**Kick-off: radio-controlled orchard sprayer and mower**

Our buyer is an integrator who equips one fruit grower's orchard. He needs an unmanned wheeled machine, so that nobody walks in the spray. It treats the trees on both sides, sprays weeds and mows between the rows. We build ten a year.

**Work**
- Carry 115 litres of spray.
- Reach tree foliage 1.0 to 2.3 m above ground, out to 1.0 m from the machine's centreline on either side.
- Spray weeds over at least the width of its own wheels.
- Mow a strip 450 mm wide, with the cut adjustable from 80 to 160 mm.
- Mow and spray weeds in one pass. Trees may take a separate pass.
- Work at 3.5 km/h on short grass and on slopes up to 5 degrees, and hold there with the power off.
- Cross 40 mm roots at working speed.
- Run three hours without a stop for energy. The blocks have no mains supply.

**Size**
- Drive straight along a lane 1.25 m wide, and turn round within a 3 m headland.
- Fit a trailer bed 2.1 m long and a shed door 2.7 m high.
- Weigh no more than 300 kg dry.

**Site and safety**
- On-board supply is 24 V. Electrical equipment is to be IP44.
- The integrator chooses the camera and the radio receiver. Each stands on a metal foot tapped M8. The camera looks forward; the receiver needs open sky.
- Loss of the radio link, or a stop button on the machine, must stop wheels, blade and spray.
- Branches and hands will push the tree-spraying gear. Its highest fixed point must take 100 N in any direction without lasting bend.

**Maker**
A small steel-fabrication shop will build it, welding by hand. No press or die-casting tools will be made for this volume, and one simple mould at most.

## Design

**Weight on the drive wheels**

I start with the weight. I budget 230 kg dry, but adding up the pieces gives nearer 269 kg by estimate. With 115 litres aboard I therefore size on about 384 kg, or 3,770 N.

The machine has to turn round in 3 m, so I drive each rear wheel separately and let two free castors follow. A steered front axle would need a linkage, and it could not turn about its own rear axle. One castor on the centreline would be simpler, but it sweeps 270 mm round its swivel, and the mower's deck ends just 213 mm behind that point. Two castors, 385 mm to each side, clear the deck by about 65 mm.

The tank goes almost over the drive axle, centred 105 mm behind it. Filled, I estimate the centre of mass 174 mm ahead of the axle and 760 mm high. With the castors trailing, 20% of the weight is on them. A tank 500 mm ahead of the axle would put about 40% there, and the drive wheels would need a grip of 0.27 on a climb instead of 0.21. The price of my layout is backward stability: it tips at atan(174/760), about 12.9 degrees, and without skids nothing behind the axle would catch it. So two skids stand under the rear beam, with their shoes 100 mm up. With the castors on one 40 mm root they still pass over another by about 40 mm, and they clear the foot of a trailer ramp of up to 14 degrees. Reared by 14 degrees on level ground, the machine touches them and drops back by itself; on a 5-degree climb it comes to rest on them. If one skid takes the whole push of both wheels, 750 N, its leg bends at about 100 MPa.

I size the drive at 6 degrees. The slope takes 394 N and short grass, at an assumed 0.08, another 302 N. On tyres of 0.24 m radius that is 696 × 0.24 / 2 = 84 N m a wheel. A 24 V gear motor gives 38 N m at 26 A. A chain from 15 to 38 teeth makes that 96 N m, or about 90 after losses. At 112 rpm the wheel turns at 44 rpm, which is 4.0 km/h. The castors would lift at 3,770 × 174/760 × 0.24/2 = 104 N m, so the current limit also guards against rearing. The motor's 1 N m brake becomes 63 N m at the wheel, against 47 needed on 6 degrees.

Each half shaft is 30 mm 42CrMo4 in two pillow blocks. The wheel's 1,510 N acts 150 mm outside the outer block: 227 N m, or 86 MPa, and double that in a jolt. Four jack bolts lift each motor as its chain wears.

**One engine, three loads**

Without mains, batteries would have to bring about 2.6 kW for three hours. In lead-acid that is over 200 kg, and they would still need charging. I take a 7 hp air-cooled diesel.

The blade needs 6 N m at 3,000 rpm, or 1.9 kW. As an electric drive that is 79 A, and the alternator gives 45 A. So blade and pump are belt driven, each through an electromagnetic clutch, and wheels, lifts and swings are electric.

Of the engine's 4 kW at 3,000 rpm, blade and alternator can take 3.8 and the weed bar 0.2. That leaves nothing over. Spraying trees takes 1.2 kW, so the controller lets blade and pump run together only below 5 bar.

Tank, mower, pump tray and engine in a line would be 1.70 m long before any spray gear. I put the engine and pump above and ahead of the mower instead, and the run from tank to engine is 1.30 m.

For the cutting height I could move the mower alone, but its belts span only 280 mm and would not stay tight. So engine, pump, alternator and mower share one frame between four posts. A plate at each corner has three setting holes, and the posts' holes are 55 mm apart. This gives cuts at 70, 94.5, 122, 149.5 and 177 mm, and a travel position at 204.5. Changing height means a jack and four bolts, so it is a job for the yard.

**Reaching the trees**

Fixed arms reaching 1.0 m to each side would never pass a 1.25 m lane. I use two masts, each with a carriage that rides 1,099 mm up and down and a lance that swings outward.

The lift motor's 1.8 N m on a pinion of 13.5 mm radius gives about 120 N after losses. Carriage, motors and lance weigh about 30 N, and full travel takes 26 s. With the lance level, the nozzle and its liquid need 0.145 kg × 9.81 × 0.65 m = 0.9 N m, and wand and joint about 0.6 more. The swing motor gives 3.5. Both motors have worm gears, which hold without power. A sprung joint in each lance folds at about 4 N on the nozzle, so a branch bends the lance and not the mast.

The masts are 40 mm aluminium slot profile, because rail, rack and stops can be clamped anywhere along them. A 100 N push at the top gives 170 N m at the socket's mouth, or 51 MPa if it comes diagonally. The rear beam below takes a fore-and-aft push in torsion, so it has a 3 mm wall where most of the frame has 2. The top 285 mm of each mast carries nothing.

**Ten a year from a fabrication shop**

The frames are S235 tube, mostly 30 × 30 × 2, sawn, drilled in jigs and MIG welded. Plates are laser cut, and the carriages, engine bed and motor stand are bent from sheet. Wherever a bolt crosses a tube I weld in a bush, so that tightening cannot crush the walls. Shafts and hubs are turned. The one mould goes to the tank, rotomoulded in HDPE, 506 mm across and 645 tall. It stands in a sponge-lined band, and no fitting bears on the frame. Engine, pump, gearbox, motors, bearings, wheels and valves are bought.

Each mast's hose and motor cables run in a conduit, with a loop for the whole lift. Cables from the engine frame have slack for all six heights. The stop button, the receiver's fail-safe contact and a watchdog each cut the switched supply: the brakes set, the clutches open, the valves shut and the engine stops.

The drain cock and the two wheel drives go in first. Then the engine frame slides in from the side and is jacked up to its posts. The mower is bolted on from below, then engine, pump and belts follow. The control panel, battery box and castors come next, then the tank. The masts are built on the bench and dropped into their sockets. The battery box comes off downward, and each mast lifts out after two bolts and its leads and hose.

**Check against the brief**

- Spray carried: met. Inside, the tank's 498 mm across and 595 high make 116 litres against 115, and its raised top adds about 2.
- Tree reach: met. Level lances spray from 0.88 m up, and at 2.3 m they still reach 1.04 m out.
- Weed strip: to be tested. Three 110-degree fans, 0.61 m up, cover more than the wheels, but on paper they also wet the trunks. The middle fan alone reaches 0.87 m out, so all three need narrower tips before release, of about 80 degrees in the middle and 30 outside.
- Mowing: met in width and height, 500 mm wide, 70 to 177 mm high. The cut in long grass is to be tested, since the curtain may lay it flat.
- Mowing with weed spraying: missed on paper at full load, since the engine has no reserve. Losses in belts and gearbox come on top of its 4 kW, so it needs a stronger engine or a lower limit on the alternator's load.
- Speed: met on calculation, 4.0 km/h.
- Slope and holding: met on calculation at 6 degrees. Little torque is left to pull away uphill.
- Roots: to be tested. At 3.5 km/h it has about 181 J against about 60 J to lift one rear wheel. From rest against a root it must back off first.
- Three hours: to be tested. The fuel tank holds about 4.4 litres, and 4 kW for three hours at about 0.33 l/kWh would take 4.0.
- Lane: met, 1.10 m over the tyres. Castors turned sideways sweep 1.31 m.
- Headland: met, 2.68 m.
- Trailer and door: met, 1.84 m long and 2.40 m high with the lances lowered.
- Dry mass: to be weighed, 230 kg budgeted and 269 estimated.
- IP44: missed in part. Drive, lift and swing motors are IP54 and the control cases IP65, but the battery box has louvres with mouths about 2.8 mm high. The box needs IP44 vents, a lid gasket and sealed cable entries; the vents must still let the batteries' gas out, which has to be worked out. Lid and entries cannot be sealed before that: the louvres end about 110 mm below the lid, and gas would gather there, beside the isolator. No terminal strip stands in the open, as the isolator's key does the work of a service link. Valves, clutches, alternator, starter, fuel solenoid, isolator, beacon and horn have no stated rating yet, and must each be specified to IP44.
- Supply and mountings: met, 24 V, with an M8 place for camera and receiver. The camera looks forward from the front end, and nothing stands over the receiver.
- Safety stop: to be tested with the wheels raised.
- 100 N push: met on calculation. The mast's 51 MPa compares with a yield of about 170, and the rear beam, with 201 N m in bending or torsion, sees about 80 of its 235.

Two more weak spots remain. The deck's skirt is open over 150 degrees at the front, to let the grass in. Two staggered rows of chains, 79 in all, close most of that gap and reach 9 degrees past each end of it. Two more are missing from the inner row, 34 and 63 degrees to the left, where a sound weld has still to be worked out. Until they hang there, stones of up to about 16 mm can pass the outer row at these places. The round end of a link would touch the deck only along a line, so each top link is ground 1 mm flat and welded on there. The chains hang 21 mm lower than the blade. Grass can push their free ends about 40 mm inward, and under a deck edge of 275 mm radius they would meet the blade. So the deck's front half has a radius of 332 mm, and the inner row hangs 55 mm outside the blade's tips. The curtain has to be tested with stones at the lowest and highest cut, and in long grass, which it may lay flat. People must keep clear of thrown stones all the same. The engine is bolted down solid to keep its belts tight, and the whole frame feels its vibration. Whether frame or masts resonate at the engine's 50 Hz has yet to be calculated, and stays open until then.

The model that follows still lacks the IP44 work, relief for the engine, narrower weed tips and those two chains. All four hold up its release, and so does the curtain's test: the buyer asked for the first two, the tips spare his trees, and the curtain protects people.

design.py (build123d, millimetres) builds the pieces and their assembly, and ends with product, the parts list, where each made piece names the folder of its shop programs. Its other words: bodies: what moves as one, the first standing still; joins: how the copies of a body hold; joints: a tree, each at 0 in the pose drawn; stops: copies that meet at the end of a range; couples: gears, screws, belts and cables; rolls: how it runs on the floor; cables: drawn only; order: each copy with the way it comes from, and how far; show: about six seconds of the product at work; along: threaded on before the wire is fixed; carries: the load of its use; yearly: how many are made in a year; spec: the ratings, loads, sizes and flows of such a product; drives: what moves each axis; tools: tool points with their payload. Part 1 of 6:

FILE: design.py
"""Radio-controlled orchard sprayer and mower.

x points forward, y left, z up; the origin lies on the floor under the rear axle.
Two gear motors drive and steer by the rear wheels; the front runs on two castors. A diesel engine turns
the alternator, and through two clutches the spray pump and the mower. The engine frame, with the mower under it, is
bolted to four posts at one of six heights. Each mast carries a lance that rides up and down and swings outward.
"""
import math
from functools import cache

from build123d import *


X, Y, Z = Vector(1, 0, 0), Vector(0, 1, 0), Vector(0, 0, 1)
UP = (Align.CENTER, Align.CENTER, Align.MIN)
DOWN = (Align.CENTER, Align.CENTER, Align.MAX)
SIDES = (-1, 1)  # right, left
CLEAR = {3: 3.4, 4: 4.5, 5: 5.5, 6: 6.6, 8: 9, 10: 11, 12: 13.5, 16: 16.5}  # clearance holes
PITCH = {3: 0.5, 4: 0.7, 5: 0.8, 6: 1, 8: 1.25, 10: 1.5, 12: 1.75, 16: 2, 20: 2.5}  # metric coarse threads
KEYWAY = {20: (6, 6, 3.5, 2.8), 25: (8, 7, 4, 3.3), 30: (8, 7, 4, 3.3)}  # DIN 6885 by shaft: width, height, depth in shaft and hub
WASHERS = {8: (28, 9, 3), 20: (37, 21, 3), 24: (44, 25, 4)}  # outside, bore, thickness
BUSH_HOLE, BUSH_PLAY = {6: 12, 8: 14, 10: 16}, 0.2  # a bush is welded in and dressed flush wherever a bolt passes through a tube
RELIEF_D, RELIEF_L = 16.4, 5  # behind an M20 thread
LEAD_IN = 0.8

# Main frame
TUBE, WALL = 30, 2
SMALL_TUBE, SMALL_WALL = 20, 2
TUBE_INNER_R = 1
HALF = 215  # rails and posts from the middle
OUTER, INNER = HALF + TUBE / 2, HALF - TUBE / 2
RAIL_Z = 360
RAIL_TOP, RAIL_LOW = RAIL_Z + TUBE / 2, RAIL_Z - TUBE / 2
REAR_BEAM_X, REAR_BEAM_HALF, REAR_BEAM_WALL = -397, 495, 3  # it takes a push on the masts in torsion
SHOE_Z, SHOE = 100, (70, 20, 60, 4)  # the skids that catch the machine when it rears: width, height, length and sheet of their shoes
RAIL_REAR = REAR_BEAM_X - TUBE / 2
REAR_POST_X, SHORT_POST_X, FRONT_POST_X, BUMPER_X = 175, 900, 1070, 1275
ROOF_REAR_Z, ROOF_SLOPE = 1512, 14
ROOF_FRONT_Z = ROOF_REAR_Z - (FRONT_POST_X - REAR_POST_X) * math.tan(math.radians(ROOF_SLOPE))
ROOF_TIE_Z = (1495, 1270)  # rear, front
SHORT_POST_TOP = 705
POST_HOLE_Z, POST_HOLE_PITCH, POST_HOLES = 500, 55, 4  # tapped M8: they set the cutting height
REAR_PIN_Z = [POST_HOLE_Z + k * POST_HOLE_PITCH for k in range(POST_HOLES)]
FRONT_PIN_Z = REAR_PIN_Z[1:]
SLEEVE_D, SLEEVE_Z = 24, (1005, 1255)
RECEIVER_X, RECEIVER_Y = 700, -115  # its bearer stands 33 clear of the exhaust stack
RECEIVER_BEARER_Z = round(ROOF_REAR_Z - (RECEIVER_X - REAR_POST_X) * math.tan(math.radians(ROOF_SLOPE)))
TOP_PLATE_T = 3
TOP_PLATE_Z = ROOF_TIE_Z[1] + TUBE / 2
BEACON_AT, CAMERA_AT, STOP_AT = (1110, -100), (1175, 10), (1125, 135)
HORN_Z = 1165
COCK_X = 635

# Rear axle
AXLE_BEAM_X, AXLE_BEAM_H, AXLE_BEAM_HALF = 100, 50, 332
PAD_T, PAD_W, PAD_Y = 12, 50, (60, 300)
PAD_Z = RAIL_LOW - AXLE_BEAM_H - PAD_T
BLOCK_H, BLOCK_BOLTS, BLOCK_FOOT = 42.9, 121, 17  # UCP206
AXLE_Z = PAD_Z - BLOCK_H
SHAFT_D, SHAFT_IN = 30, 35  # the half shaft starts this far from the middle
HUB_SEAT_D, HUB_Y, HUB_L = 25, 408, 52
HUB_D, HUB_FLANGE_D, HUB_FLANGE_T, HUB_PILOT_D, HUB_PILOT_L = 50, 132, 10, 58, 4
SHAFT_THREAD_L, HUB_KEY_L, SPROCKET_KEY_L = 44, 40, 32
SHOULDER_BREAK = 0.3  # it leaves 164 mm2 of shoulder for the hardened washer behind the hub
SPLIT_PIN_HOLE, SPLIT_PIN_END = 4, 7
WHEEL_PCD, WHEEL_DISC_T, WHEEL_OFFSET = 110, 4, 10  # four M10 on a 110 circle, as on quad bikes
WHEEL_FACE_Y = HUB_Y + HUB_L
TYRE_W, TYRE_LUG, TYRE_LUGS, RIM_R, RIM_W = 200, 10, 16, 102, 150  # 19 x 8-8

# Wheel drives
CHAIN_Y, CHAIN_PITCH, CHAIN_ROLLER, CHAIN_LINKS = 183, 12.7, 8.51, 66  # 08B-1
CHAIN_PIN_D, CHAIN_PIN_L = 4.45, 17  # ISO 606
TEETH = (15, 38)
STAND_TOP, STAND_T, STAND_HALF_X, STAND_HALF_Y = 407, 4, 122, 165
MOTOR_JACK_H, MOTOR_JACK_L = 17.5, 50  # each motor stands on four jack bolts, which lift it by up to 10 as its chain wears
MOTOR_BASE_Z = STAND_TOP + MOTOR_JACK_H
MOTOR_H, MOTOR_D, MOTOR_OFFSET, MOTOR_FACE_Y, MOTOR_SHAFT_D = 62, 108, 40, 166, 20
MOTOR_FOOT_T, MOTOR_BOLT_X, MOTOR_BOLT_Y = 9, (-26, 106), (49, 119)
MOTOR_Z = MOTOR_BASE_Z + MOTOR_H

# Cradle and tank
SIDE_T, SIDE_REAR, SIDE_FRONT, SIDE_KNEE_Z, SIDE_TOE = 3, -270, REAR_POST_X - 8, 490, (-135, 385)
ARCH_X, ARCH_Z, ARCH_R, ARCH_END = 22, 460, 120, 120
ARCH_HOLES, ARCH_HOLE_D = ((-115, 515), (-38, 605), (38, 622), (117, 622)), 24
RIB_W = 20
PLUG_X, PLUG_Z, PLUG_HOLE, PLUG_SCREWS, SOCKET_FLANGE_T = -168, (728, 654), 24, 26, 3
DRAIN_HOLE_AT, DRAIN_HOLE_D = (60, 704), 30
BRACE_ANGLE, BRACE_L = 52, 220
FLOOR_Z, FLOOR_T, BEARER_X = 775, 3, (-245, -40, REAR_POST_X - TUBE)
FLOOR_DRAIN_X, FLOOR_DRAIN_Y, FLOOR_DRAIN_D = (-140, 50), 60, 60
TANK_X, TANK_D, TANK_H, TANK_WALL, TANK_EDGE_R = -105, 506, 603, 4, 14
TANK_Z = FLOOR_Z + FLOOR_T
BAND_H, BAND_T, BAND_D = 50, 2, 518
LINER_H, LINER_T, LINER_Z = 30, 6, 18  # sponge strip in the band, which the tank squeezes to 4
DECK_STEP = (-115, 200, 270, 42)  # raised top of the tank: middle, length, width, height
NECK_X, NECK_D, NECK_H, NECK_PITCH, LID_D = 105, 160, 62, 4, 180
MOUTH_D, NECK_FLANGE_D, NECK_FLANGE_T, NECK_SCREW_CIRCLE, NECK_SCREWS = 144, 192, 4, 177, 8
PORTS, PORT_D = ((-150, -95), (-115, -95), (-45, -40)), 25  # suction, return, agitation
SUCTION_HOSE, RETURN_HOSE, DRAIN_HOSE, PRESSURE_HOSE = (13, 19), (10, 16), (19, 24), (8, 12)  # bore, outside
STRAINER_H = 26
STRAINER_Z = TANK_WALL + STRAINER_H
OUTLET_AT, OUTLET_D = (20, -110), 25
OUTLET_WINDOW = 56  # the floor stands 7 clear of the outlet's nut, which clamps the tank's wall alone

# Spray bar
BOOM_X, BOOM_ARM_Y, BOOM_HALF = -427, 50, 400
BOOM_ARM_Z = FLOOR_Z - TUBE - SMALL_TUBE / 2
BOOM_Z = BOOM_ARM_Z - SMALL_TUBE
BAR_X, BAR_HALF, BAR_LUG_Y, BAR_LUG_T, BAR_LUG_W = -462, 460, 250, 4, 40
BAR_Z = BOOM_Z - SMALL_TUBE - BAR_LUG_T
BAR_LUG_L, BAR_LUG_HOLE = 52, 14
NOZZLE_Y, BAR_VALVE_Y = (-440, 0, 440), -370
HOSE_TEE_AT, TEE_LEG_D, TEE_LEG_L = (-92, -275, 960), 15, 24
JOINER_AT, JOINER_WAY = (208, -238, 1220), Vector(-1, -1, -3).normalized()
RAIL_TIES = ((256, -44, -3), (477, -36, -20))  # the drain hose is tied to the rail: x, and its y and z from the rail's middle

# Battery box
BOX_X, BOX_Z, BOX_L, BOX_H, BOX_T = -235, 260, 210, 320, 1.2
BOX_CORNER, BOX_PAD_T, BOX_BOLT_X, TAPPING_PILOT = 3, 10, (-65, 65), 3.3
BOX_PLAY = 0.25  # between each pad and its rail: the paint takes some, and the thin walls give by the rest
BOX_W = 2 * (INNER - BOX_PAD_T - BOX_PLAY)
LOUVRE_L, LOUVRE_W, LOUVRE_H, LOUVRE_X, LOUVRE_Z, LOUVRE_PITCH = 76, 8, 4, 14, 122, 14
LOUVRE_ROWS = [LOUVRE_Z + k * LOUVRE_PITCH for k in (0, 1, 3, 4, 5, 6)]  # a group of two and a group of four
BOX_LID_LIP, BOX_LID_PLAY, BOX_LID_SCREW_Y, BOX_LID_SCREW_DROP = 24, 1, 120, 14
GROMMET_Y, GROMMET_Z, GROMMET_HOLE = (-110, -40, 40, 110), 265, 20
BATTERY, BATTERY_Y = (181, 77, 167), 48  # 12 V 18 Ah; laid on its side it passes out under the tank
HOLD_DOWN, LOCATOR = (40, 130, 4), (200, 192, 3)
ISOLATOR_AT, ISOLATOR_HOLE, ISOLATOR_SCREWS, ISOLATOR_FLANGE_T = (135, 235), 26, 52, 5

# Castors
OUTRIGGER_Z, OUTRIGGER_Y, OUTRIGGER_TIE_Y = 475, 470, 310
SWIVEL_X, SWIVEL_Y, SWIVEL_TURN = 990, 385, 45
MOUNT_T, MOUNT_W, SWIVEL_PLATE, SWIVEL_BOLTS = 6, 130, (104, 116), (72, 86)
SWIVEL_PLATE_T = 10  # the whole thrust of 750 N on one castor stresses it to 100 MPa
MOUNT_Z = OUTRIGGER_Z - TUBE / 2 - MOUNT_T
SPINDLE_TOP = MOUNT_Z - SWIVEL_PLATE_T
COLLAR_D, COLLAR_L, SPINDLE_THREAD_L = 33, 12, 32
BEARING_BORE, BEARING_D, BEARING_W, BEARING_RING_D = 25, 52, 15, 33.6  # 6205
HOUSING_D, HOUSING_L, HOUSING_BORE, BEARING_PRESS = 62, 82, 46, 0.015  # seats M6; shoulders and the nut hold the rings
HOUSING_TOP = SPINDLE_TOP - COLLAR_L
CROWN_Z, CROWN_L = 382, 86
CROWN_T = 10  # the legs twist it when a castor meets a root
LEG, LEG_Y, LEG_RAKE, TRAIL = (40, 20), 85, 25, 110
CASTOR_R, CASTOR_W, CASTOR_HUB, CASTOR_AXLE_D = 160, 125, 120, 16  # 13 x 5.00-6
LEG_L, LEG_TIP = (CROWN_Z - CASTOR_R) / math.cos(math.radians(LEG_RAKE)), 22
LEG_X = TRAIL - (CROWN_Z - CASTOR_R) * math.tan(math.radians(LEG_RAKE))
BUSH_D, BUSH_OUT, AXLE_BOLT_L, AXLE_THREAD_L = 24, 98, 220, 57
BUSH_L = BUSH_OUT - CASTOR_HUB / 2

# Engine frame
SUB_PLAY = 2  # to the posts, at each end
SUB_Z, SHELF_Z, SHELF_END, MID_POST_X = 445, 1105, 835, 495
SUB_REAR, SUB_FRONT = REAR_POST_X + TUBE / 2 + SUB_PLAY, SHORT_POST_X - TUBE / 2 - SUB_PLAY
SUB_TOP, SHELF_TOP = SUB_Z + TUBE / 2, SHELF_Z + TUBE / 2
BED_REAR, BED_TOP, BED_T, BED_HALF = 625, 525, 4, 150
INNER_RAIL_Y = 182
FRONT_LUG_T, FRONT_LUG_H = 12, 70
# At each corner a plate is bolted to the engine frame, and by one of its three upper holes to a hole in the post. Engine, belts and mower move as one:
# in steps of half the posts' pitch they cut at 94.5, 122 (as drawn), 149.5 and 177, and travel at 204.5. The plates' top holes give the lowest cut, 70.
HEIGHT_PLATE_T, HEIGHT_PLATE_EDGE, HEIGHT_FIX_Z = 5, 13, (480, 515)
RAIL_CLEAR = 3  # at the lowest cut the engine frame stays this far over the rails, clear of their hose ties
LOWEST_DROP = SUB_Z - TUBE / 2 - RAIL_TOP - RAIL_CLEAR
HEIGHT_SET_Z = [FRONT_PIN_Z[0] + drop for drop in (0, POST_HOLE_PITCH / 2, LOWEST_DROP)]
HEIGHT_REACH = TUBE + SUB_PLAY
GUIDE_SLEEVE_D = SLEEVE_D - 1  # the shelf posts slide between two of these
LOOM_TRAY_END, LOOM_TRAY_Z, LOOM_TRAY_T, LOOM_SLOT, LOOM_SLOT_PITCH, LOOM_HOLE = 668, 510, 2, (44, 10), 60, 26
ENGINE_X, ENGINE_FEET, ENGINE_FOOT_T, CRANK_H = 730, (90, 230), 15, 145  # 178F diesel
ENGINE_SHAFT_D = 25
SPACER_D, SPACER_H, SKID = 50, 30, (150, 40, 15)  # the engine is bolted down solid, so that its belts keep their tension
ENGINE_Z = BED_TOP + SPACER_H + SKID[2]
CRANK_Z = ENGINE_Z + CRANK_H
STACK_AT, STACK_Z, STACK_D, STACK_WALL, STACK_L, STACK_FLANGE_T, STACK_BOLTS = (636, 150), 985, 32, 1.5, 410, 6, 64
PUMP_X, PUMP_Z, PUMP_H, PUMP_FEET, PUMP_FOOT_T = 416, 1232, 66, (102, 160), 10
TRAY = (235, 280, 2)
TRAY_X = 388
ALT_POST_X, ALT_POST_TOP, ALT_AT, ALT_PIVOT, ALT_D, ALT_LUG_T = 362, 730, (-45, 678), (-160, 765), 124, 5  # it swings 23 slack and 20 tight
ALT_FOOT_L, ALT_FOOT_T, ALT_SCREW_L = 104, 5, 120
ALT_LUG_GAP = TUBE + 0.4  # the cheeks are welded this far apart, so that the alternator's ear slips in between their paint
PULL_X = 644  # the engine's decompression pull, clipped to the shelf

# Cogged wedge belts XPA, in SPA grooves to ISO 4183. The engine runs at 3000 rpm, the blade at 3000, the pump at 1200 and the alternator at 3380.
BELT_W, BELT_H, BELT_PITCH_H, GROOVE_DEEP, GROOVE_ANGLE = 12.7, 10, 2.8, 13.8, 34
GROOVE_PITCH, GROOVE_EDGE = 15, 10
PUMP_BELT_X, ALT_BELT_X = 540, 295
MOWER_BELT_X = [PUMP_BELT_X + k * GROOVE_PITCH for k in (1, 2)]  # two belts of 2.7 kW each carry the 3.8 of blade and alternator
ENGINE_PULLEY_D, PUMP_PULLEY_D, GEARBOX_PULLEY_D, ALT_PULLEY_D = 80, 200, 80, 71
PULLEY_HUB_D, PULLEY_HUB_L = 48, 16

# Mower
DECK_X, DECK_D, DECK_Z, DECK_T, SKIRT_H, SKIRT_OPEN = 445, 550, 167, 3, 50, 150
DECK_FRONT_R, CURTAIN_R, CURTAIN_ROW, CURTAIN_STEP, CURTAIN_HALF = 332, 305, 15, 2.1, 40  # two rows of chains, the outer one over the gaps of the inner
CURTAIN_MISSING = (16, 30)  # steps to the left at which the inner row still lacks a chain
CURTAIN_LINK, CURTAIN_LINKS, CURTAIN_FLAT = (18.5, 20, 6), 3, 1  # pitch, width, wire; the top link is ground flat for its weld
HANGER_X, CAP_T, TIE_Z = 150, 10, 270
HANGER_GAP, HANGER_BOLT_L = 40, 100  # the mower hangs on jack bolts: 20 up to lay its belts on, and 14 down to tighten them
DECK_TOP, HANGER_TOP = DECK_Z + DECK_T, SUB_Z - TUBE / 2 - HANGER_GAP - CAP_T
BRIDGE_T, BRIDGE_L = 5, 156
BRIDGE_Z = TIE_Z + TUBE / 2
UNIT_BOLTS, UNIT_FLANGE_T, UNIT_MID, UNIT_HOLE = 70, 14, 16, 42  # UCF205
GEARBOX_Z, GEARBOX_DROP, GEARBOX_BOLTS, GEARBOX_FLANGE_T, GEARBOX_SHAFT_D = 435, 55, 124, 8, 20
PILLAR_D, PILLAR_L = 20, GEARBOX_Z - GEARBOX_DROP - BRIDGE_Z - BRIDGE_T
BLADE_L, BLADE_W, BLADE_T, BLADE_Z, BLADE_TURN, BLADE_EDGE_L, BLADE_BEVEL = 500, 60, 5, 122, -30, 110, 30
HOLDER_D, HOLDER_T, HOLDER_BOSS_D, HOLDER_L, HOLDER_BOLTS = 84, 10, 40, 30, 62
COUPLING_D, COUPLING_HUB_L, COUPLING_GAP, COUPLING_JAW_BORE, COUPLING_JAW = 54, 21, 12, 32, 36  # L090: it takes up 0.4 of offset and 1 degree
COUPLING_Z = BRIDGE_Z + BRIDGE_T + 2
COUPLING_TOP = COUPLING_Z + 2 * COUPLING_HUB_L + COUPLING_GAP
CIRCLIP_T, CIRCLIP_GROOVE, CIRCLIP_SLOT = 1.2, 23.9, 1.3  # DIN 471 25: the spindle hangs by it on its upper bearing
MOWER_SPINDLE_D, HOLDER_SEAT_D, MOWER_KEY_L = 25, 20, 20
MOWER_SPINDLE_TOP = COUPLING_Z + COUPLING_HUB_L
MOWER_SPINDLE_Z = BLADE_Z + 1  # its end centres the blade

# Masts: 40 x 40 profile, slot 8
MAST, MAST_X, MAST_Y, MAST_LOW, MAST_TOP = 40, -360, 440, 310, 2400
SLOT, SLOT_LIP, SLOT_DEEP, SLOT_W = 8, 4.5, 12.2, 16
SOCKET, SOCKET_TOP, SOCKET_SCREW_Z = 45, 705, (490, 650)
SOCKET_X = REAR_BEAM_X + (TUBE + SOCKET) / 2
FOOT_L, FOOT_W, FOOT_T = 122, 110, 3
GUIDE_LOW, GUIDE_L, GUIDE_PITCH, GUIDE_RAIL_H, GUIDE_H, GUIDE_BLOCK_L, GUIDE_HOLES = 930, 1160, 60, 15, 28, 61.4, 26  # size 15 profile rail
END_STOP_D, END_STOP_H = 24, 19
MODULE, PINION_TEETH, BACKLASH = 1.5, 18, 0.15
RACK_LOW, RACK_L, RACK_T, RACK_H, RACK_LINE, RACK_SCREWS, RACK_SCREW_PITCH = 950, 1150, 10, 16, 7, 5, 270
PINION_W, PINION_HUB_D, PINION_HUB_L = 9, 18, 7.5
ANCHOR_Z, ANCHOR_L, ANCHOR_W, ANCHOR_T, ANCHOR_SCREWS = 1330, 100, 60, 5, 34
CLIP_H, CONDUIT_D = 22, 26
MAST_TIE_Z, POST_TIE_Z = 890, (765, 915)
MAST_LEADS = ((-23.5, -13), (-30.5, -13))  # the white cables lie in the corner between mast and rack, clear of carriage and lance
TIE_W, TIE_T, CLIP_W, CLIP_T = 4.8, 1.3, 9, 0.8  # cable ties and hose clips

# Carriage and lance, from the mast's middle at the height of the swing axis; y points inward
PIVOT_Z, PIVOT_OUT, LANCE_X = 1475, 45, 38
CARRIAGE_T, WEB_Z, BLOCK_Z, PINION_Z = 3, (45, 130), 85, 100
WEB_Y = MAST / 2 + GUIDE_H
PINION_Y = RACK_LINE + MODULE * PINION_TEETH / 2
REAR_FLANGE_X, FRONT_FLANGE_X = -38.5, 56  # inner faces
WORM_HOLES, WORM_SHAFT_D, WORM_FLAT = ((13, -15), (13, 15), (-35, -15), (-35, 15)), 8, 3  # 58 x 40 worm gear motor
CLAMP_D, CLAMP_GAP, CLAMP_CAP_T, CLAMP_SCREWS, CLAMP_SET = 30, 1, 8, 20, 5
CLAMP_L = FRONT_FLANGE_X - 1 - LANCE_X - CLAMP_GAP / 2
HOOD_Y, HOOD_H, HOOD_DEEP, HOOD_WALL, HOOD_SCREW = (-72, 64), 56, 48, 2.4, (25, 22)
CARRIAGE_CLIP = (33, 116)
LANCE_D, LANCE_L, GRIP_D, GRIP_L, GRIP_Z, LANCE_TEE = 10, 630, 26, 100, (-250, 64), -125
SWING_RANGE = [-2, 102]  # outward from upright; a pin in the hub meets the ends of a notch in the carriage
STOP_PIN_D, STOP_PIN_L, STOP_PIN_R, STOP_PIN_OUT, STOP_PIN_DEEP = 4, 12, 11, 3.5, 9.5
STOP_PIN_SPRING = 0.05  # a coiled pin, which springs against its hole
# The upper grip is the sleeve of a break-back joint: a hose inside a close-wound spring of 4 wire, 21 across, with 19 free coils and its ends wound down
# onto tube and wand. It stays straight to 2.3 N m, bends any way at 4.3 N on the nozzle, and springs back
JOINT_SOCKET, BREAK_BACK = 12, 60

# Controls
PANEL_T, PANEL_Z, PANEL_BOLT_Z = 12, (380, 700), (420, 665)
PANEL_X = FRONT_POST_X + TUBE / 2
CASE_WALL, CASE_LID_H, CASE_BOSS_H, GLAND_Z = 3, 20, 14, 512
DRIVER_CASE = dict(material="aluminium A380", y=-120, z=535, w=150, h=144, deep=63, rear=(-20, 20), top=(-22, 22), fix=((-52, -23), (52, -23), (-52, 45), (52, 45)))
CONTROL_CASE = dict(material="ABS", y=85, z=513, w=210, h=256, deep=93, rear=(-72, -36, 0, 36, 72), top=(-70, -35, 0, 35, 70), fix=((-75, -100), (75, -100), (-45, 65), (45, 65)))
DRIVER_AT, DRIVER_SCREWS = (0, 20), (76, 50)
KNOCK_OUT_D, KNOCK_OUT_PITCH = 20, 70
CONTACTOR_AT, CONTACTOR_SCREWS = (25, -75), 70
EARTH_AT, EARTH_SCREWS = (-60, -62), 44
BOARD, BOARD_AT, BOARD_HOLES, BOARD_Z = (176, 100, 1.6), (0, 66), (166, 84), 20
BOARD_CORNER, BOARD_HOLE_D, BOARD_FUSE_AT = 3, 3.2, (-20, -112, 62)
BOARD_PLUGS = {  # first pin of each header on the board
    "supply": (-72, -41), "masts": (-58, -41), "pressure": (-15, -41), "feedback": (8, -41), "engine": (40, -41), "valves": (82, -30),
    "stop": (-72, 41), "wheels": (-46, 41), "radio": (10, 41), "lamps": (36, 41), "contactor": (56, 41)}
BOARD_SCREWS = [(k * BOARD_HOLES[0] / 2, s * BOARD_HOLES[1] / 2) for k in (-1, 0, 1) for s in SIDES]


def at(origin, way=Z, across=None):
    """The place of a piece whose own z points along way and whose own x points across."""
    if across is None:
        across = Y if abs(way.X) > 0.9 else X
    return Plane(Vector(origin), across, way).location


def grid(x, y):
    return [(i * x / 2, j * y / 2) for i in (-1, 1) for j in (-1, 1)]


def polar(radius, angle):
    return Vector(radius, 0).rotate(Axis.Z, angle)


def ring(diameter, count, start=0):
    return [(diameter / 2 * math.cos(a), diameter / 2 * math.sin(a)) for a in (math.radians(start + 360 * k / count) for k in range(count))]


# ---------------------------------------------------------------- shapes that several pieces share

def tube(length, w=TUBE, h=TUBE, wall=WALL, start=0, end=0, holes_x=(), holes_y=()):
    """Steel tube along z. start and end are mitres that rise with x; holes (z, diameter) pass both walls."""
    with BuildPart() as part:
        with BuildSketch(Plane.XY.offset(-w)):
            RectangleRounded(w, h, TUBE_INNER_R + wall)
            RectangleRounded(w - 2 * wall, h - 2 * wall, TUBE_INNER_R, mode=Mode.SUBTRACT)
        extrude(amount=length + 2 * w)
        split(bisect_by=Plane((0, 0, 0), z_dir=Z.rotate(Axis.Y, -start)), keep=Keep.TOP)
        split(bisect_by=Plane((0, 0, length), z_dir=Z.rotate(Axis.Y, -end)), keep=Keep.BOTTOM)
        for way, holes in ((X, holes_x), (Y, holes_y)):
            for z, d in holes:
                with Locations(at((0, 0, z), way)):
                    Cylinder(d / 2, w + h, mode=Mode.SUBTRACT)
    return part.part


def plate(length, width, thickness, holes=(), corner=3):
    """Flat plate about the origin, on z = 0, with holes (x, y, diameter)."""
    with BuildPart() as part:
        with BuildSketch():
            RectangleRounded(length, width, corner)
            for x, y, d in holes:
                with Locations((x, y)):
                    Circle(d / 2, mode=Mode.SUBTRACT)
        extrude(amount=thickness)
    return part.part


def sleeve(outside, bore, length):
    """Turned ring with chamfered ends, on z = 0."""
    with BuildPart() as part:
        Cylinder(outside / 2, length, align=UP)
        Hole(bore / 2)
        chamfer(part.edges().filter_by(GeomType.CIRCLE), 0.5)
    return part.part


def channel(width, height, length, t):
    """Sheet bent to a U with an inner radius of t: the back's outer face on z = 0, the legs up, the length along x."""
    with BuildPart() as part:
        with BuildSketch(Plane.YZ):
            with Locations((0, height)):
                RectangleRounded(width, 2 * height, 2 * t)
                RectangleRounded(width - 2 * t, 2 * (height - t), t, mode=Mode.SUBTRACT)
        extrude(amount=length / 2, both=True)
        split(bisect_by=Plane.XY.offset(height), keep=Keep.BOTTOM)
    return part.part


def turned(points):
    """Body of revolution about z from its half section (radius, z)."""
    with BuildPart() as part:
        with BuildSketch(Plane.XZ):
            with BuildLine():
                Polyline(*points, close=True)
            make_face()
        revolve(axis=Axis.Z)
    return part.part


def thread_end(start, end):
    """The half section of a shaft's M20 end, with its relief and chamfer."""
    return [(RELIEF_D / 2, start), (RELIEF_D / 2, start + RELIEF_L), (10, start + RELIEF_L), (10, end - 1.8), (8.2, end), (0, end)]


def shaft_keyway(d, z, length):
    """The round-ended pocket for a key, on the +x side of a shaft along z."""
    width, _, deep, _ = KEYWAY[d]
    with BuildPart() as pocket:
        with BuildSketch(Plane((d / 2 - deep, 0, z), Z, X)):
            SlotOverall(length, width)
        extrude(amount=deep + 1)
    return pocket.part


def hub_keyway(d):
    """The broached slot on the +x side of a bore along z."""
    width, _, _, deep = KEYWAY[d]
    with BuildPart() as slot:
        Box(d / 2 + deep, width, 200, align=(Align.MIN, Align.CENTER, Align.CENTER))
    return slot.part


def vee(pitch_d, z):
    """The four corners of an SPA groove."""
    rim, slope = pitch_d / 2 + BELT_PITCH_H, math.tan(math.radians(GROOVE_ANGLE / 2))
    floor = BELT_W / 2 - GROOVE_DEEP * slope
    return [(rim, z - BELT_W / 2), (rim - GROOVE_DEEP, z - floor), (rim - GROOVE_DEEP, z + floor), (rim, z + BELT_W / 2)]


def groove_z(k):
    return GROOVE_EDGE + k * GROOVE_PITCH


def pulley_width(grooves):
    return groove_z(grooves - 1) + GROOVE_EDGE


def pulley(pitch_d, grooves, bore):
    """V-belt pulley: the grooves from z = 0 upward, then the hub, with a keyway and a set screw on the key."""
    rim, wide, c = pitch_d / 2 + BELT_PITCH_H, pulley_width(grooves), LEAD_IN
    top, hub = wide + PULLEY_HUB_L, PULLEY_HUB_D / 2
    vees = [p for k in range(grooves) for p in vee(pitch_d, groove_z(k))]
    with BuildPart() as part:
        add(turned([(bore / 2 + c, 0), (rim - c, 0), (rim, c), *vees, (rim, wide - c), (rim - c, wide), (hub, wide), (hub, top - c),
                    (hub - c, top), (bore / 2 + c, top), (bore / 2, top - c), (bore / 2, c)]))
        add(hub_keyway(bore), mode=Mode.SUBTRACT)
        with Locations(at((0, 0, wide + PULLEY_HUB_L / 2), X)):
            Cylinder(6 / 2, PULLEY_HUB_D, align=UP, mode=Mode.SUBTRACT)
    return part.part


# ---------------------------------------------------------------- main frame

@cache
def make_rail():
    holes = [(BOX_X + x - RAIL_REAR, BUSH_HOLE[8]) for x in BOX_BOLT_X] + [(COCK_X - RAIL_REAR, BUSH_HOLE[6])]
    return tube(BUMPER_X - RAIL_REAR, end=45, holes_x=holes)


@cache
def make_bumper():
    return tube(2 * HALF, start=-45, end=45)


@cache
def make_cross_tube():
    return tube(2 * INNER)


@cache
def make_axle_beam():
    return tube(2 * AXLE_BEAM_HALF, h=AXLE_BEAM_H)


@cache
def make_bearing_pad():
    return plate(2 * AXLE_BEAM_X + TUBE - 10, PAD_W, PAD_T, [(s * BLOCK_BOLTS / 2, 0, 12) for s in SIDES], corner=6)


MOTOR_BOLTS = [(-s * x, s * y) for s in SIDES for x in MOTOR_BOLT_X for y in MOTOR_BOLT_Y]


@cache
def make_motor_stand():
    with BuildPart() as stand:
        add(channel(2 * STAND_HALF_Y, STAND_TOP - RAIL_LOW, 2 * STAND_HALF_X, STAND_T))
        with BuildSketch():
            with Locations(*[(x, -y) for x, y in MOTOR_BOLTS]):  # it stands legs down
                Circle(CLEAR[8] / 2)
        extrude(amount=STAND_T, mode=Mode.SUBTRACT)
    return stand.part


@cache
def make_rear_beam():
    return tube(2 * REAR_BEAM_HALF, wall=REAR_BEAM_WALL)


@cache
def make_skid_leg():
    return tube(RAIL_LOW - SHOE_Z - SHOE[-1])


@cache
def make_skid_shoe():
    return channel(*SHOE)


@cache
def make_mast_socket():
    with BuildPart() as socket:
        add(tube(SOCKET_TOP - RAIL_TOP, SOCKET, SOCKET))
        with Locations(*[at((0, 0, z - RAIL_TOP), -X) for z in SOCKET_SCREW_Z]):
            Cylinder(CLEAR[8] / 2, SOCKET, align=UP, mode=Mode.SUBTRACT)
    return socket.part


FOOT_AT = (RAIL_REAR + FOOT_L / 2, REAR_BEAM_HALF - FOOT_W / 2)


@cache
def make_foot_plate():
    with BuildPart() as foot:
        with BuildSketch():
            RectangleRounded(FOOT_L, FOOT_W, 3)
            with Locations((SOCKET_X - FOOT_AT[0], 0)):
                RectangleRounded(SOCKET + 0.4, SOCKET + 0.4, 3, mode=Mode.SUBTRACT)
        extrude(amount=FOOT_T)
    return foot.part


@cache
def make_foot_tube():
    return tube(FOOT_L - TUBE)


@cache
def make_brace():
    return tube(BRACE_L, SMALL_TUBE, SMALL_TUBE, SMALL_WALL, start=BRACE_ANGLE - 90)


@cache
def make_side_plate():
    low = RAIL_LOW + 6
    with BuildPart() as side:
        with BuildSketch() as outline:
            with BuildLine():
                Polyline((ARCH_X - ARCH_R, ARCH_Z), (ARCH_X - ARCH_R, low), (SIDE_TOE[0], low), SIDE_TOE, (SIDE_REAR, SIDE_KNEE_Z), (SIDE_REAR, FLOOR_Z),
                         (SIDE_FRONT, FLOOR_Z), (SIDE_FRONT, low), (ARCH_END, low), (ARCH_END, ARCH_Z + ARCH_R), (ARCH_X, ARCH_Z + ARCH_R))
                RadiusArc((ARCH_X, ARCH_Z + ARCH_R), (ARCH_X - ARCH_R, ARCH_Z), -ARCH_R)
            make_face()
            fillet(outline.vertices().sort_by_distance((ARCH_END, ARCH_Z + ARCH_R, 0))[0], RIB_W)
            with Locations(*ARCH_HOLES):
                Circle(ARCH_HOLE_D / 2, mode=Mode.SUBTRACT)
            with Locations(DRAIN_HOLE_AT):
                Circle(DRAIN_HOLE_D / 2, mode=Mode.SUBTRACT)
            with Locations(*[(PLUG_X, z) for z in PLUG_Z]):
                Circle(PLUG_HOLE / 2, mode=Mode.SUBTRACT)
                with GridLocations(PLUG_SCREWS, PLUG_SCREWS, 2, 2):
                    Circle(3 / 2, mode=Mode.SUBTRACT)
        extrude(amount=SIDE_T)
    return side.part


@cache
def make_arch_rib():
    """Rolled strip that stiffens the arch; the origin is the arch's centre."""
    with BuildPart() as rib:
        with BuildSketch():
            Circle(ARCH_R + SIDE_T)
            Circle(ARCH_R, mode=Mode.SUBTRACT)
            Rectangle(2 * ARCH_R, 2 * ARCH_R, align=(Align.MAX, Align.MIN), mode=Mode.INTERSECT)
            with Locations((0, ARCH_R)):
                Rectangle(SIDE_FRONT - ARCH_X, SIDE_T, align=(Align.MIN, Align.MIN))
            with Locations((-ARCH_R, 0)):
                Rectangle(SIDE_T, ARCH_Z - RAIL_TOP, align=(Align.MAX, Align.MAX))
        extrude(amount=RIB_W)
    return rib.part


REAR_RIB_L = FLOOR_Z - SIDE_KNEE_Z - 5
SLANT = Vector(SIDE_TOE[0] - SIDE_REAR, 0, SIDE_TOE[1] - SIDE_KNEE_Z)


@cache
def make_rear_rib():
    return plate(REAR_RIB_L, RIB_W, SIDE_T, corner=1)


@cache
def make_slant_rib():
    return plate(round(SLANT.length) - 6, RIB_W, SIDE_T, corner=1)


@cache
def make_floor_bearer():
    return tube(2 * OUTER)


@cache
def make_tank_floor():
    with BuildPart() as floor:
        with BuildSketch():
            Circle(BAND_D / 2)
            with Locations(OUTLET_AT):
                Circle(OUTLET_WINDOW / 2, mode=Mode.SUBTRACT)
            with Locations(*[(x - TANK_X, s * FLOOR_DRAIN_Y) for x in FLOOR_DRAIN_X for s in SIDES]):  # rain runs off here
                Circle(FLOOR_DRAIN_D / 2, mode=Mode.SUBTRACT)
        extrude(amount=FLOOR_T)
    return floor.part


@cache
def make_tank_band():
    with BuildPart() as band:
        with BuildSketch():
            Circle(BAND_D / 2)
            Circle(BAND_D / 2 - BAND_T, mode=Mode.SUBTRACT)
        extrude(amount=BAND_H)
    return band.part


@cache
def make_boom_arm():
    return tube(BEARER_X[0] + TUBE / 2 - BOOM_X + SMALL_TUBE / 2, SMALL_TUBE, SMALL_TUBE, SMALL_WALL)


@cache
def make_boom_beam():
    holes = [(BOOM_HALF + y, BUSH_HOLE[6]) for y in (BAR_VALVE_Y, -BAR_LUG_Y, BAR_LUG_Y)]
    return tube(2 * BOOM_HALF, SMALL_TUBE, SMALL_TUBE, SMALL_WALL, holes_y=holes)


REAR_MITRE, FRONT_MITRE = 45 + ROOF_SLOPE / 2, 45 - ROOF_SLOPE / 2


@cache
def make_rear_post():
    return tube(ROOF_REAR_Z - RAIL_TOP, end=REAR_MITRE, holes_y=[(z - RAIL_TOP, BUSH_HOLE[8]) for z in REAR_PIN_Z])


@cache
def make_front_post():
    return tube(ROOF_FRONT_Z - RAIL_TOP, end=FRONT_MITRE, holes_x=[(z - RAIL_TOP, BUSH_HOLE[6]) for z in (*PANEL_BOLT_Z, HORN_Z)])


@cache
def make_top_rail():
    return tube((FRONT_POST_X - REAR_POST_X) / math.cos(math.radians(ROOF_SLOPE)), start=-REAR_MITRE, end=FRONT_MITRE)


@cache
def make_short_post():
    return tube(SHORT_POST_TOP - RAIL_TOP, holes_y=[(z - RAIL_TOP, BUSH_HOLE[8]) for z in FRONT_PIN_Z])


@cache
def make_post_sleeve():
    return sleeve(SLEEVE_D, CLEAR[10], TUBE)


@cache
def make_guide_sleeve():
    return sleeve(GUIDE_SLEEVE_D, CLEAR[10], HEIGHT_REACH)


def tube_bush(d, length):
    return sleeve(BUSH_HOLE[d] - BUSH_PLAY, CLEAR[d], length)


@cache
def make_large_bush():
    return tube_bush(10, TUBE)


@cache
def make_medium_bush():
    return tube_bush(8, TUBE)


@cache
def make_tapped_bush():
    return sleeve(BUSH_HOLE[8] - BUSH_PLAY, 8, TUBE)


@cache
def make_small_bush():
    return tube_bush(6, TUBE)


@cache
def make_short_bush():
    return tube_bush(6, SMALL_TUBE)


@cache
def make_receiver_bearer():
    return tube(2 * INNER, holes_y=[(INNER + RECEIVER_Y, BUSH_HOLE[8])])


STOP_SCREWS = [(STOP_AT[0] - 20, STOP_AT[1] - 27), (STOP_AT[0] + 20, STOP_AT[1] + 27)]


@cache
def make_top_plate():
    """Carries beacon, camera and stop button; drawn in the frame's x and y."""
    rear = FRONT_POST_X - TUBE / 2 + 5
    with BuildPart() as top:
        with BuildSketch() as outline:
            Polygon((rear, BEACON_AT[1] - 35), (BEACON_AT[0] + 25, BEACON_AT[1] - 35), (CAMERA_AT[0] + 30, CAMERA_AT[1] - 35), (CAMERA_AT[0] + 30, CAMERA_AT[1] + 35),
                    (STOP_AT[0] + 38, STOP_AT[1] + 40), (rear, STOP_AT[1] + 40), align=None)
            fillet(outline.vertices(), 8)
            with Locations(BEACON_AT, CAMERA_AT):
                Circle(CLEAR[8] / 2, mode=Mode.SUBTRACT)
            with Locations(*STOP_SCREWS):
                Circle(CLEAR[4] / 2, mode=Mode.SUBTRACT)
        extrude(amount=TOP_PLATE_T)
    return top.part


@cache
def make_outrigger_arm():
    return tube(OUTRIGGER_Y - OUTER, end=45)


@cache
def make_outrigger_end():
    return tube(FRONT_POST_X - SHORT_POST_X, start=-45, end=45)


@cache
def make_outrigger_tie():
    return tube(FRONT_POST_X - SHORT_POST_X - TUBE)


@cache
def make_castor_mount():
    return plate(2 * (FRONT_POST_X - SWIVEL_X) + TUBE - 10, MOUNT_W, MOUNT_T, [(x, y, CLEAR[10]) for x, y in grid(*SWIVEL_BOLTS)], corner=6)


# ---------------------------------------------------------------- castors

@cache
def make_swivel_plate():
    return plate(*SWIVEL_PLATE, SWIVEL_PLATE_T, [(0, 0, BEARING_BORE + 0.3)] + [(x, y, CLEAR[10]) for x, y in grid(*SWIVEL_BOLTS)], corner=10)


SPINDLE_SPIGOT = SWIVEL_PLATE_T - 1
SPINDLE_SEAT_END = COLLAR_L + HOUSING_L - 2.5


@cache
def make_swivel_spindle():
    """From the underside of its plate along z: collar, seat of both bearings, M20 thread."""
    seat, c, end = BEARING_BORE / 2, LEAD_IN, SPINDLE_SEAT_END + SPINDLE_THREAD_L
    return turned([(0, -SPINDLE_SPIGOT), (seat - c, -SPINDLE_SPIGOT), (seat, c - SPINDLE_SPIGOT), (seat, 0), (COLLAR_D / 2, 0), (COLLAR_D / 2, COLLAR_L), (seat, COLLAR_L),
                   (seat, SPINDLE_SEAT_END - c), (seat - c, SPINDLE_SEAT_END), *thread_end(SPINDLE_SEAT_END, end)])


@cache
def make_swivel_housing():
    with BuildPart() as housing:
        Cylinder(HOUSING_D / 2, HOUSING_L, align=UP)
        Hole(HOUSING_BORE / 2)
        with Locations((0, 0, BEARING_W / 2), (0, 0, HOUSING_L - BEARING_W / 2)):
            Cylinder((BEARING_D - BEARING_PRESS) / 2, BEARING_W, mode=Mode.SUBTRACT)
        rims = housing.edges().filter_by(GeomType.CIRCLE).group_by(Axis.Z)
        chamfer(rims[0] + rims[-1], LEAD_IN)
    return housing.part


@cache
def make_bearing_spacer():
    return sleeve(32, BEARING_BORE + 1, HOUSING_L - 2 * BEARING_W)


@cache
def make_fork_crown():
    return plate(CROWN_L, 2 * LEG_Y + LEG[1] + 10, CROWN_T, [(0, 0, HOUSING_D + 0.4)], corner=6)


@cache
def make_fork_leg():
    return tube(LEG_L + LEG_TIP, *LEG, start=LEG_RAKE, holes_y=[(LEG_L, BUSH_D)])


@cache
def make_axle_bush():
    return sleeve(BUSH_D - BUSH_PLAY, CLEAR[16], BUSH_L)


# ---------------------------------------------------------------- rear axle

HUB_KEY_Y, SPROCKET_KEY_Y = HUB_Y + HUB_L / 2, CHAIN_Y + 13
HUB_WASHER_Y = HUB_Y - WASHERS[24][2]
SHAFT_SHOULDER, SHAFT_SEAT_END = HUB_WASHER_Y - SHAFT_IN, WHEEL_FACE_Y - 2 - SHAFT_IN
SPLIT_PIN_Z = SHAFT_SEAT_END + SHAFT_THREAD_L - SPLIT_PIN_END


@cache
def make_half_shaft():
    c, b, r, seat, end = LEAD_IN, SHOULDER_BREAK, SHAFT_D / 2, HUB_SEAT_D / 2, SHAFT_SEAT_END + SHAFT_THREAD_L
    with BuildPart() as shaft:
        add(turned([(0, 0), (r - c, 0), (r, c), (r, SHAFT_SHOULDER - b), (r - b, SHAFT_SHOULDER), (seat, SHAFT_SHOULDER), (seat, SHAFT_SEAT_END - c), (seat - c, SHAFT_SEAT_END),
                    *thread_end(SHAFT_SEAT_END, end)]))
        add(shaft_keyway(SHAFT_D, SPROCKET_KEY_Y - SHAFT_IN, SPROCKET_KEY_L), mode=Mode.SUBTRACT)
        add(shaft_keyway(HUB_SEAT_D, HUB_KEY_Y - SHAFT_IN, HUB_KEY_L), mode=Mode.SUBTRACT)
        with Locations(at((0, 0, SPLIT_PIN_Z), Y)):
            Cylinder(SPLIT_PIN_HOLE / 2, SHAFT_D, mode=Mode.SUBTRACT)
    return shaft.part


@cache
def make_wheel_hub():
    with BuildPart() as hub:
        Cylinder(HUB_D / 2, HUB_L, align=UP)
        with Locations((0, 0, HUB_L)):
            Cylinder(HUB_FLANGE_D / 2, HUB_FLANGE_T, align=DOWN)
            Cylinder(HUB_PILOT_D / 2, HUB_PILOT_L, align=UP)  # centres the wheel
        Hole(HUB_SEAT_D / 2)
        rims = hub.edges().filter_by(GeomType.CIRCLE).group_by(Axis.Z)
        chamfer(rims[0] + rims[-1], LEAD_IN)
        add(hub_keyway(HUB_SEAT_D), mode=Mode.SUBTRACT)
        with Locations(*ring(WHEEL_PCD, 4, 45)):
            Hole(10 / 2)
    return hub.part


# ---------------------------------------------------------------- engine frame

@cache
def make_engine_rail():
    return tube(SUB_FRONT - SUB_REAR)


@cache
def make_shelf_post():
    return tube(SHELF_Z - SUB_Z - TUBE, holes_y=[(z - SUB_TOP, BUSH_HOLE[8]) for z in HEIGHT_FIX_Z])


@cache
def make_middle_post():
    return tube(SHELF_Z - SUB_Z - TUBE)


@cache
def make_shelf_rail():
    return tube(SHELF_END - SUB_REAR)


@cache
def make_pump_bearer():
    return tube(2 * INNER, holes_y=[(INNER + s * PUMP_FEET[1] / 2, BUSH_HOLE[8]) for s in SIDES])


@cache
def make_pump_tray():
    with BuildPart() as tray:
        with BuildSketch():
            RectangleRounded(*TRAY[:2], 6)
            with Locations(*[(PUMP_X - TRAY_X + x, y) for x, y in grid(*PUMP_FEET)]):
                Circle(CLEAR[8] / 2, mode=Mode.SUBTRACT)
            with Locations(*[(0, y) for y in (-115, -40, 0, 40, 115)]):  # drain slots
                SlotOverall(TRAY[0] - 50, 18, mode=Mode.SUBTRACT)
        extrude(amount=TRAY[2])
    return tray.part


@cache
def make_inner_rail():
    start = SUB_REAR + TUBE
    return tube(BED_REAR - start, holes_y=[(DECK_X + s * HANGER_X - start, BUSH_HOLE[10]) for s in SIDES])


BED_X = (BED_REAR + SUB_FRONT) / 2


@cache
def make_engine_bed():
    with BuildPart() as bed:
        add(channel(2 * BED_HALF, BED_TOP - SUB_TOP, SUB_FRONT - BED_REAR - 10, BED_T))
        with BuildSketch():
            with Locations(*[(ENGINE_X - BED_X + x, y) for x, y in grid(*ENGINE_FEET)]):
                SlotOverall(22, CLEAR[10])  # the engine slides along its shaft to line up the belts
            RectangleRounded(180, 140, 20)
        extrude(amount=BED_T, mode=Mode.SUBTRACT)
    return bed.part


@cache
def make_front_lug():
    return plate(TUBE, FRONT_LUG_H, FRONT_LUG_T, [(0, z - SUB_TOP - FRONT_LUG_H / 2, 8) for z in HEIGHT_FIX_Z], corner=2)


@cache
def make_height_plate():
    """x runs from the middle of a post toward the engine frame; y is the height over the floor."""
    e, reach, (low, high) = HEIGHT_PLATE_EDGE, HEIGHT_REACH, HEIGHT_FIX_Z
    with BuildPart() as hanger:
        with BuildSketch() as outline:
            Polygon((reach - e, low - e), (reach + e, low - e), (reach + e, high + e), (e, high + e + reach), (e, HEIGHT_SET_Z[-1] + e), (-e, HEIGHT_SET_Z[-1] + e),
                    (-e, high), align=None)
            fillet(outline.vertices(), 5)
            with Locations(*[(reach, z) for z in HEIGHT_FIX_Z], *[(0, z) for z in HEIGHT_SET_Z]):
                Circle(CLEAR[8] / 2, mode=Mode.SUBTRACT)
        extrude(amount=HEIGHT_PLATE_T)
    return hanger.part


@cache
def make_loom_tray():
    """The slotted strip that the loom hangs from; drawn in the frame's x and y."""
    rear = SUB_REAR + TUBE
    middle = (rear + LOOM_TRAY_END) / 2
    with BuildPart() as tray:
        with BuildSketch():
            with Locations((middle, (BED_HALF + HALF) / 2)):
                RectangleRounded(LOOM_TRAY_END - rear, HALF - BED_HALF, 3)
            with Locations((MID_POST_X, HALF + 0.2)):
                Rectangle(TUBE + 0.4, TUBE + 0.4, mode=Mode.SUBTRACT)
            with Locations((DECK_X, (BED_HALF + INNER) / 2)):
                with GridLocations(LOOM_SLOT_PITCH, 2 * LOOM_SLOT[1], 4, 2):
                    SlotOverall(*LOOM_SLOT, mode=Mode.SUBTRACT)
            with Locations(*[(DECK_X + s * HANGER_X, INNER_RAIL_Y) for s in SIDES]):  # the mower's jack bolts and their socket pass here
                Circle(LOOM_HOLE / 2, mode=Mode.SUBTRACT)
        extrude(amount=LOOM_TRAY_T)
    return tray.part


ALT_POST_LOW = SUB_TOP + ALT_FOOT_T


@cache
def make_alternator_foot():
    return plate(ALT_FOOT_L, TUBE + 4, ALT_FOOT_T)


@cache
def make_alternator_post():
    return tube(ALT_POST_TOP - ALT_POST_LOW, holes_y=[(ALT_AT[1] - ALT_POST_LOW, BUSH_HOLE[10])])


@cache
def make_alternator_lug():
    """One cheek of the alternator's pivot; the origin is the pivot."""
    post = -INNER_RAIL_Y - ALT_PIVOT[0]
    with BuildPart() as lug:
        with BuildSketch() as outline:
            Polygon((post - 11, -70), (post + 11, -70), (post + 11, -35), (18, -12), (18, 18), (post - 11, 18), align=None)
            fillet(outline.vertices(), 4)
            Circle(CLEAR[10] / 2, mode=Mode.SUBTRACT)
        extrude(amount=ALT_LUG_T)
    return lug.part


@cache
def make_engine_skid():
    return plate(*SKID, [(s * ENGINE_FEET[0] / 2, 0, CLEAR[10] + 1) for s in SIDES], corner=8)


@cache
def make_engine_spacer():
    return sleeve(SPACER_D, CLEAR[10], SPACER_H)


@cache
def make_engine_pulley():
    return pulley(ENGINE_PULLEY_D, 3, ENGINE_SHAFT_D)


@cache
def make_gearbox_pulley():
    return pulley(GEARBOX_PULLEY_D, 1, GEARBOX_SHAFT_D)


@cache
def make_twin_pulley():
    return pulley(GEARBOX_PULLEY_D, 2, GEARBOX_SHAFT_D)


@cache
def make_stack_flange():
    return plate(48, STACK_BOLTS + 24, STACK_FLANGE_T, [(0, 0, STACK_D - 2 * STACK_WALL)] + [(0, s * STACK_BOLTS / 2, CLEAR[8]) for s in SIDES], corner=10)


@cache
def make_exhaust_stack():
    with BuildPart() as stack:
        with BuildSketch():
            Circle(STACK_D / 2)
            Circle(STACK_D / 2 - STACK_WALL, mode=Mode.SUBTRACT)
        extrude(amount=STACK_L + STACK_D)
        split(bisect_by=Plane((0, 0, STACK_L), z_dir=Z.rotate(Axis.Y, -30)), keep=Keep.BOTTOM)
    return stack.part


# ---------------------------------------------------------------- mower

UNIT_HOLES = [(0, 0, UNIT_HOLE)] + [(x, y, CLEAR[10]) for x, y in grid(UNIT_BOLTS, UNIT_BOLTS)]

@cache
def make_deck():
    with BuildPart() as deck:
        with BuildSketch():
            Circle(DECK_FRONT_R)  # the front half stands out, and carries the curtain
            Rectangle(DECK_D, 2 * DECK_D, align=(Align.MIN, Align.CENTER), mode=Mode.INTERSECT)
            Circle(DECK_D / 2)
            for x, y, d in UNIT_HOLES:
                with Locations((x, y)):
                    Circle(d / 2, mode=Mode.SUBTRACT)
        extrude(amount=DECK_T)
    return deck.part


@cache
def make_deck_skirt():
    """Rolled strip round the rear of the deck; the front stays open for the grass."""
    with BuildPart() as skirt:
        with BuildSketch(Plane.XZ.rotated((0, 0, SKIRT_OPEN / 2))):
            with Locations((DECK_D / 2, 0)):
                Rectangle(DECK_T, SKIRT_H, align=(Align.MAX, Align.MIN))
        revolve(axis=Axis.Z, revolution_arc=360 - SKIRT_OPEN)
    return skirt.part


@cache
def make_curtain_chain():
    """Hangs from z = 0. Its links are drawn half a millimetre short, so that they hold together as one, and with flats for their bends."""
    pitch, wide, wire = CURTAIN_LINK
    long = pitch + 2 * wire - 0.5
    h, w, c = long / 2, wide / 2, 1.1 * wire
    with BuildPart() as chain:
        for k in range(CURTAIN_LINKS):
            with BuildSketch(Plane((0, 0, CURTAIN_FLAT - long / 2 - k * pitch), Z, (X, Y)[k % 2])):
                Polygon((h - c, -w), (h, c - w), (h, w - c), (h - c, w), (c - h, w), (-h, w - c), (-h, c - w), (c - h, -w), align=None)
                Rectangle(long - 2 * wire, wide - 2 * wire, mode=Mode.SUBTRACT)
            extrude(amount=wire / 2, both=True)
        split(bisect_by=Plane.XY, keep=Keep.BOTTOM)
    return chain.part


@cache
def make_hanger():
    return tube(HANGER_TOP - DECK_TOP)


@cache
def make_hanger_cap():
    return plate(TUBE, TUBE, CAP_T, [(0, 0, 10)])


@cache
def make_hanger_tie():
    return tube(2 * HANGER_X - TUBE)


@cache
def make_bridge():
    return plate(BRIDGE_L, 2 * INNER_RAIL_Y + 10, BRIDGE_T, UNIT_HOLES + [(x, y, CLEAR[8]) for x, y in grid(GEARBOX_BOLTS, GEARBOX_BOLTS)], corner=6)


@cache
def make_gearbox_pillar():
    return sleeve(PILLAR_D, CLEAR[8], PILLAR_L)


MOWER_SPINDLE_L = MOWER_SPINDLE_TOP - MOWER_SPINDLE_Z
HOLDER_Z = BLADE_Z + BLADE_T - MOWER_SPINDLE_Z
MOWER_KEY_Z = (HOLDER_Z + HOLDER_L / 2, MOWER_SPINDLE_L - MOWER_KEY_L / 2 - 2)
INSERTS = {30: (62, 19, 39.7, 38.1, 15.9), 25: (52, 17, 33.7, 34.1, 14.3)}  # bearing inserts: seat, outer ring's width, inner ring's outside, its length, its short end
CIRCLIP_Z = BRIDGE_Z - UNIT_MID + INSERTS[MOWER_SPINDLE_D][4] - MOWER_SPINDLE_Z
BLADE_BOLT, BLADE_BOLT_DEEP = 8, 30


@cache
def make_blade_spindle():
    c, r, seat, shoulder, floor = LEAD_IN, MOWER_SPINDLE_D / 2, HOLDER_SEAT_D / 2, HOLDER_Z + HOLDER_L, CIRCLIP_GROOVE / 2
    low, high = CIRCLIP_Z + CIRCLIP_T - CIRCLIP_SLOT, CIRCLIP_Z + CIRCLIP_T
    with BuildPart() as spindle:
        add(turned([(0, 0), (seat - c, 0), (seat, c), (seat, shoulder), (r - SHOULDER_BREAK, shoulder), (r, shoulder + SHOULDER_BREAK), (r, low), (floor, low), (floor, high), (r, high),
                    (r, MOWER_SPINDLE_L - c), (r - c, MOWER_SPINDLE_L), (0, MOWER_SPINDLE_L)]))
        Cylinder(BLADE_BOLT / 2, BLADE_BOLT_DEEP, align=UP, mode=Mode.SUBTRACT)
        for d, z in zip((HOLDER_SEAT_D, MOWER_SPINDLE_D), MOWER_KEY_Z):
            add(shaft_keyway(d, z, MOWER_KEY_L), mode=Mode.SUBTRACT)
    return spindle.part


@cache
def make_blade_holder():
    with BuildPart() as holder:
        Cylinder(HOLDER_D / 2, HOLDER_T, align=UP)
        Cylinder(HOLDER_BOSS_D / 2, HOLDER_L, align=UP)
        Hole(HOLDER_SEAT_D / 2)
        rims = holder.edges().filter_by(GeomType.CIRCLE).group_by(Axis.Z)
        chamfer(rims[0] + rims[-1], LEAD_IN)
        add(hub_keyway(HOLDER_SEAT_D), mode=Mode.SUBTRACT)
        with Locations(*ring(HOLDER_BOLTS, 2)):
            Hole(8 / 2)
    return holder.part


@cache
def make_blade():
    """Turns clockwise seen from above; the leading edge of each end is bevelled. Its reamed hole sits on the spindle, and it is balanced about that hole."""
    run = BLADE_T / math.tan(math.radians(BLADE_BEVEL))
    with BuildPart() as blade:
        add(plate(BLADE_L, BLADE_W, BLADE_T, [(0, 0, HOLDER_SEAT_D)] + [(x, y, CLEAR[8]) for x, y in ring(HOLDER_BOLTS, 2)], corner=1))
        for s in SIDES:
            with BuildSketch(Plane((s * (BLADE_L / 2 - BLADE_EDGE_L), 0, 0), s * Y, s * X)):
                Polygon((-BLADE_W / 2, 0), (run - BLADE_W / 2, BLADE_T), (-BLADE_W / 2, BLADE_T), align=None)
            extrude(amount=BLADE_EDGE_L, mode=Mode.SUBTRACT)
    return blade.part


# ---------------------------------------------------------------- tank and spray bar

def tank_body(inset):
    """The tank's outside, or with an inset the room inside it."""
    middle, long, wide, high = DECK_STEP
    top = TANK_H - inset
    with BuildPart() as body:
        with Locations((0, 0, inset)):
            Cylinder(TANK_D / 2 - inset, top - inset, align=UP)
        fillet(body.edges().filter_by(GeomType.CIRCLE), TANK_EDGE_R - inset)
        with BuildSketch(Plane.XY.offset(top)):
            with Locations((middle, 0)):
                RectangleRounded(long - 2 * inset, wide - 2 * inset, 60 - inset)
        extrude(amount=high)
        fillet(body.edges().group_by(Axis.Z)[-1], TANK_EDGE_R - inset)
        roots = [e for e in body.edges().filter_by_position(Axis.Z, top - 0.1, top + 0.1) if e.length < 2 * TANK_D]
        fillet(roots, 6 + inset)
    return body.part


NECK_HOLES = ring(NECK_SCREW_CIRCLE, NECK_SCREWS, 180 / NECK_SCREWS)


@cache
def make_tank():
    with BuildPart() as tank:
        add(tank_body(0))
        add(tank_body(TANK_WALL), mode=Mode.SUBTRACT)
        with Locations((NECK_X, 0, TANK_H)):
            Cylinder(MOUTH_D / 2, 4 * TANK_WALL, mode=Mode.SUBTRACT)
            with Locations(*NECK_HOLES):
                Cylinder(CLEAR[5] / 2, 4 * TANK_WALL, mode=Mode.SUBTRACT)
        with Locations(*[(x, y, TANK_H + DECK_STEP[3]) for x, y in PORTS]):
            Cylinder(PORT_D / 2, 4 * TANK_WALL, mode=Mode.SUBTRACT)
        with Locations(OUTLET_AT):
            Cylinder(OUTLET_D / 2, 4 * TANK_WALL, mode=Mode.SUBTRACT)
    return tank.part


@cache
def make_spray_bar():
    return tube(2 * BAR_HALF, SMALL_TUBE, SMALL_TUBE, SMALL_WALL, holes_y=[(BAR_HALF + y, BUSH_HOLE[6]) for y in NOZZLE_Y])


@cache
def make_bar_lug():
    return plate(BAR_LUG_L, BAR_LUG_W, BAR_LUG_T, [(BAR_LUG_HOLE, 0, CLEAR[6])])
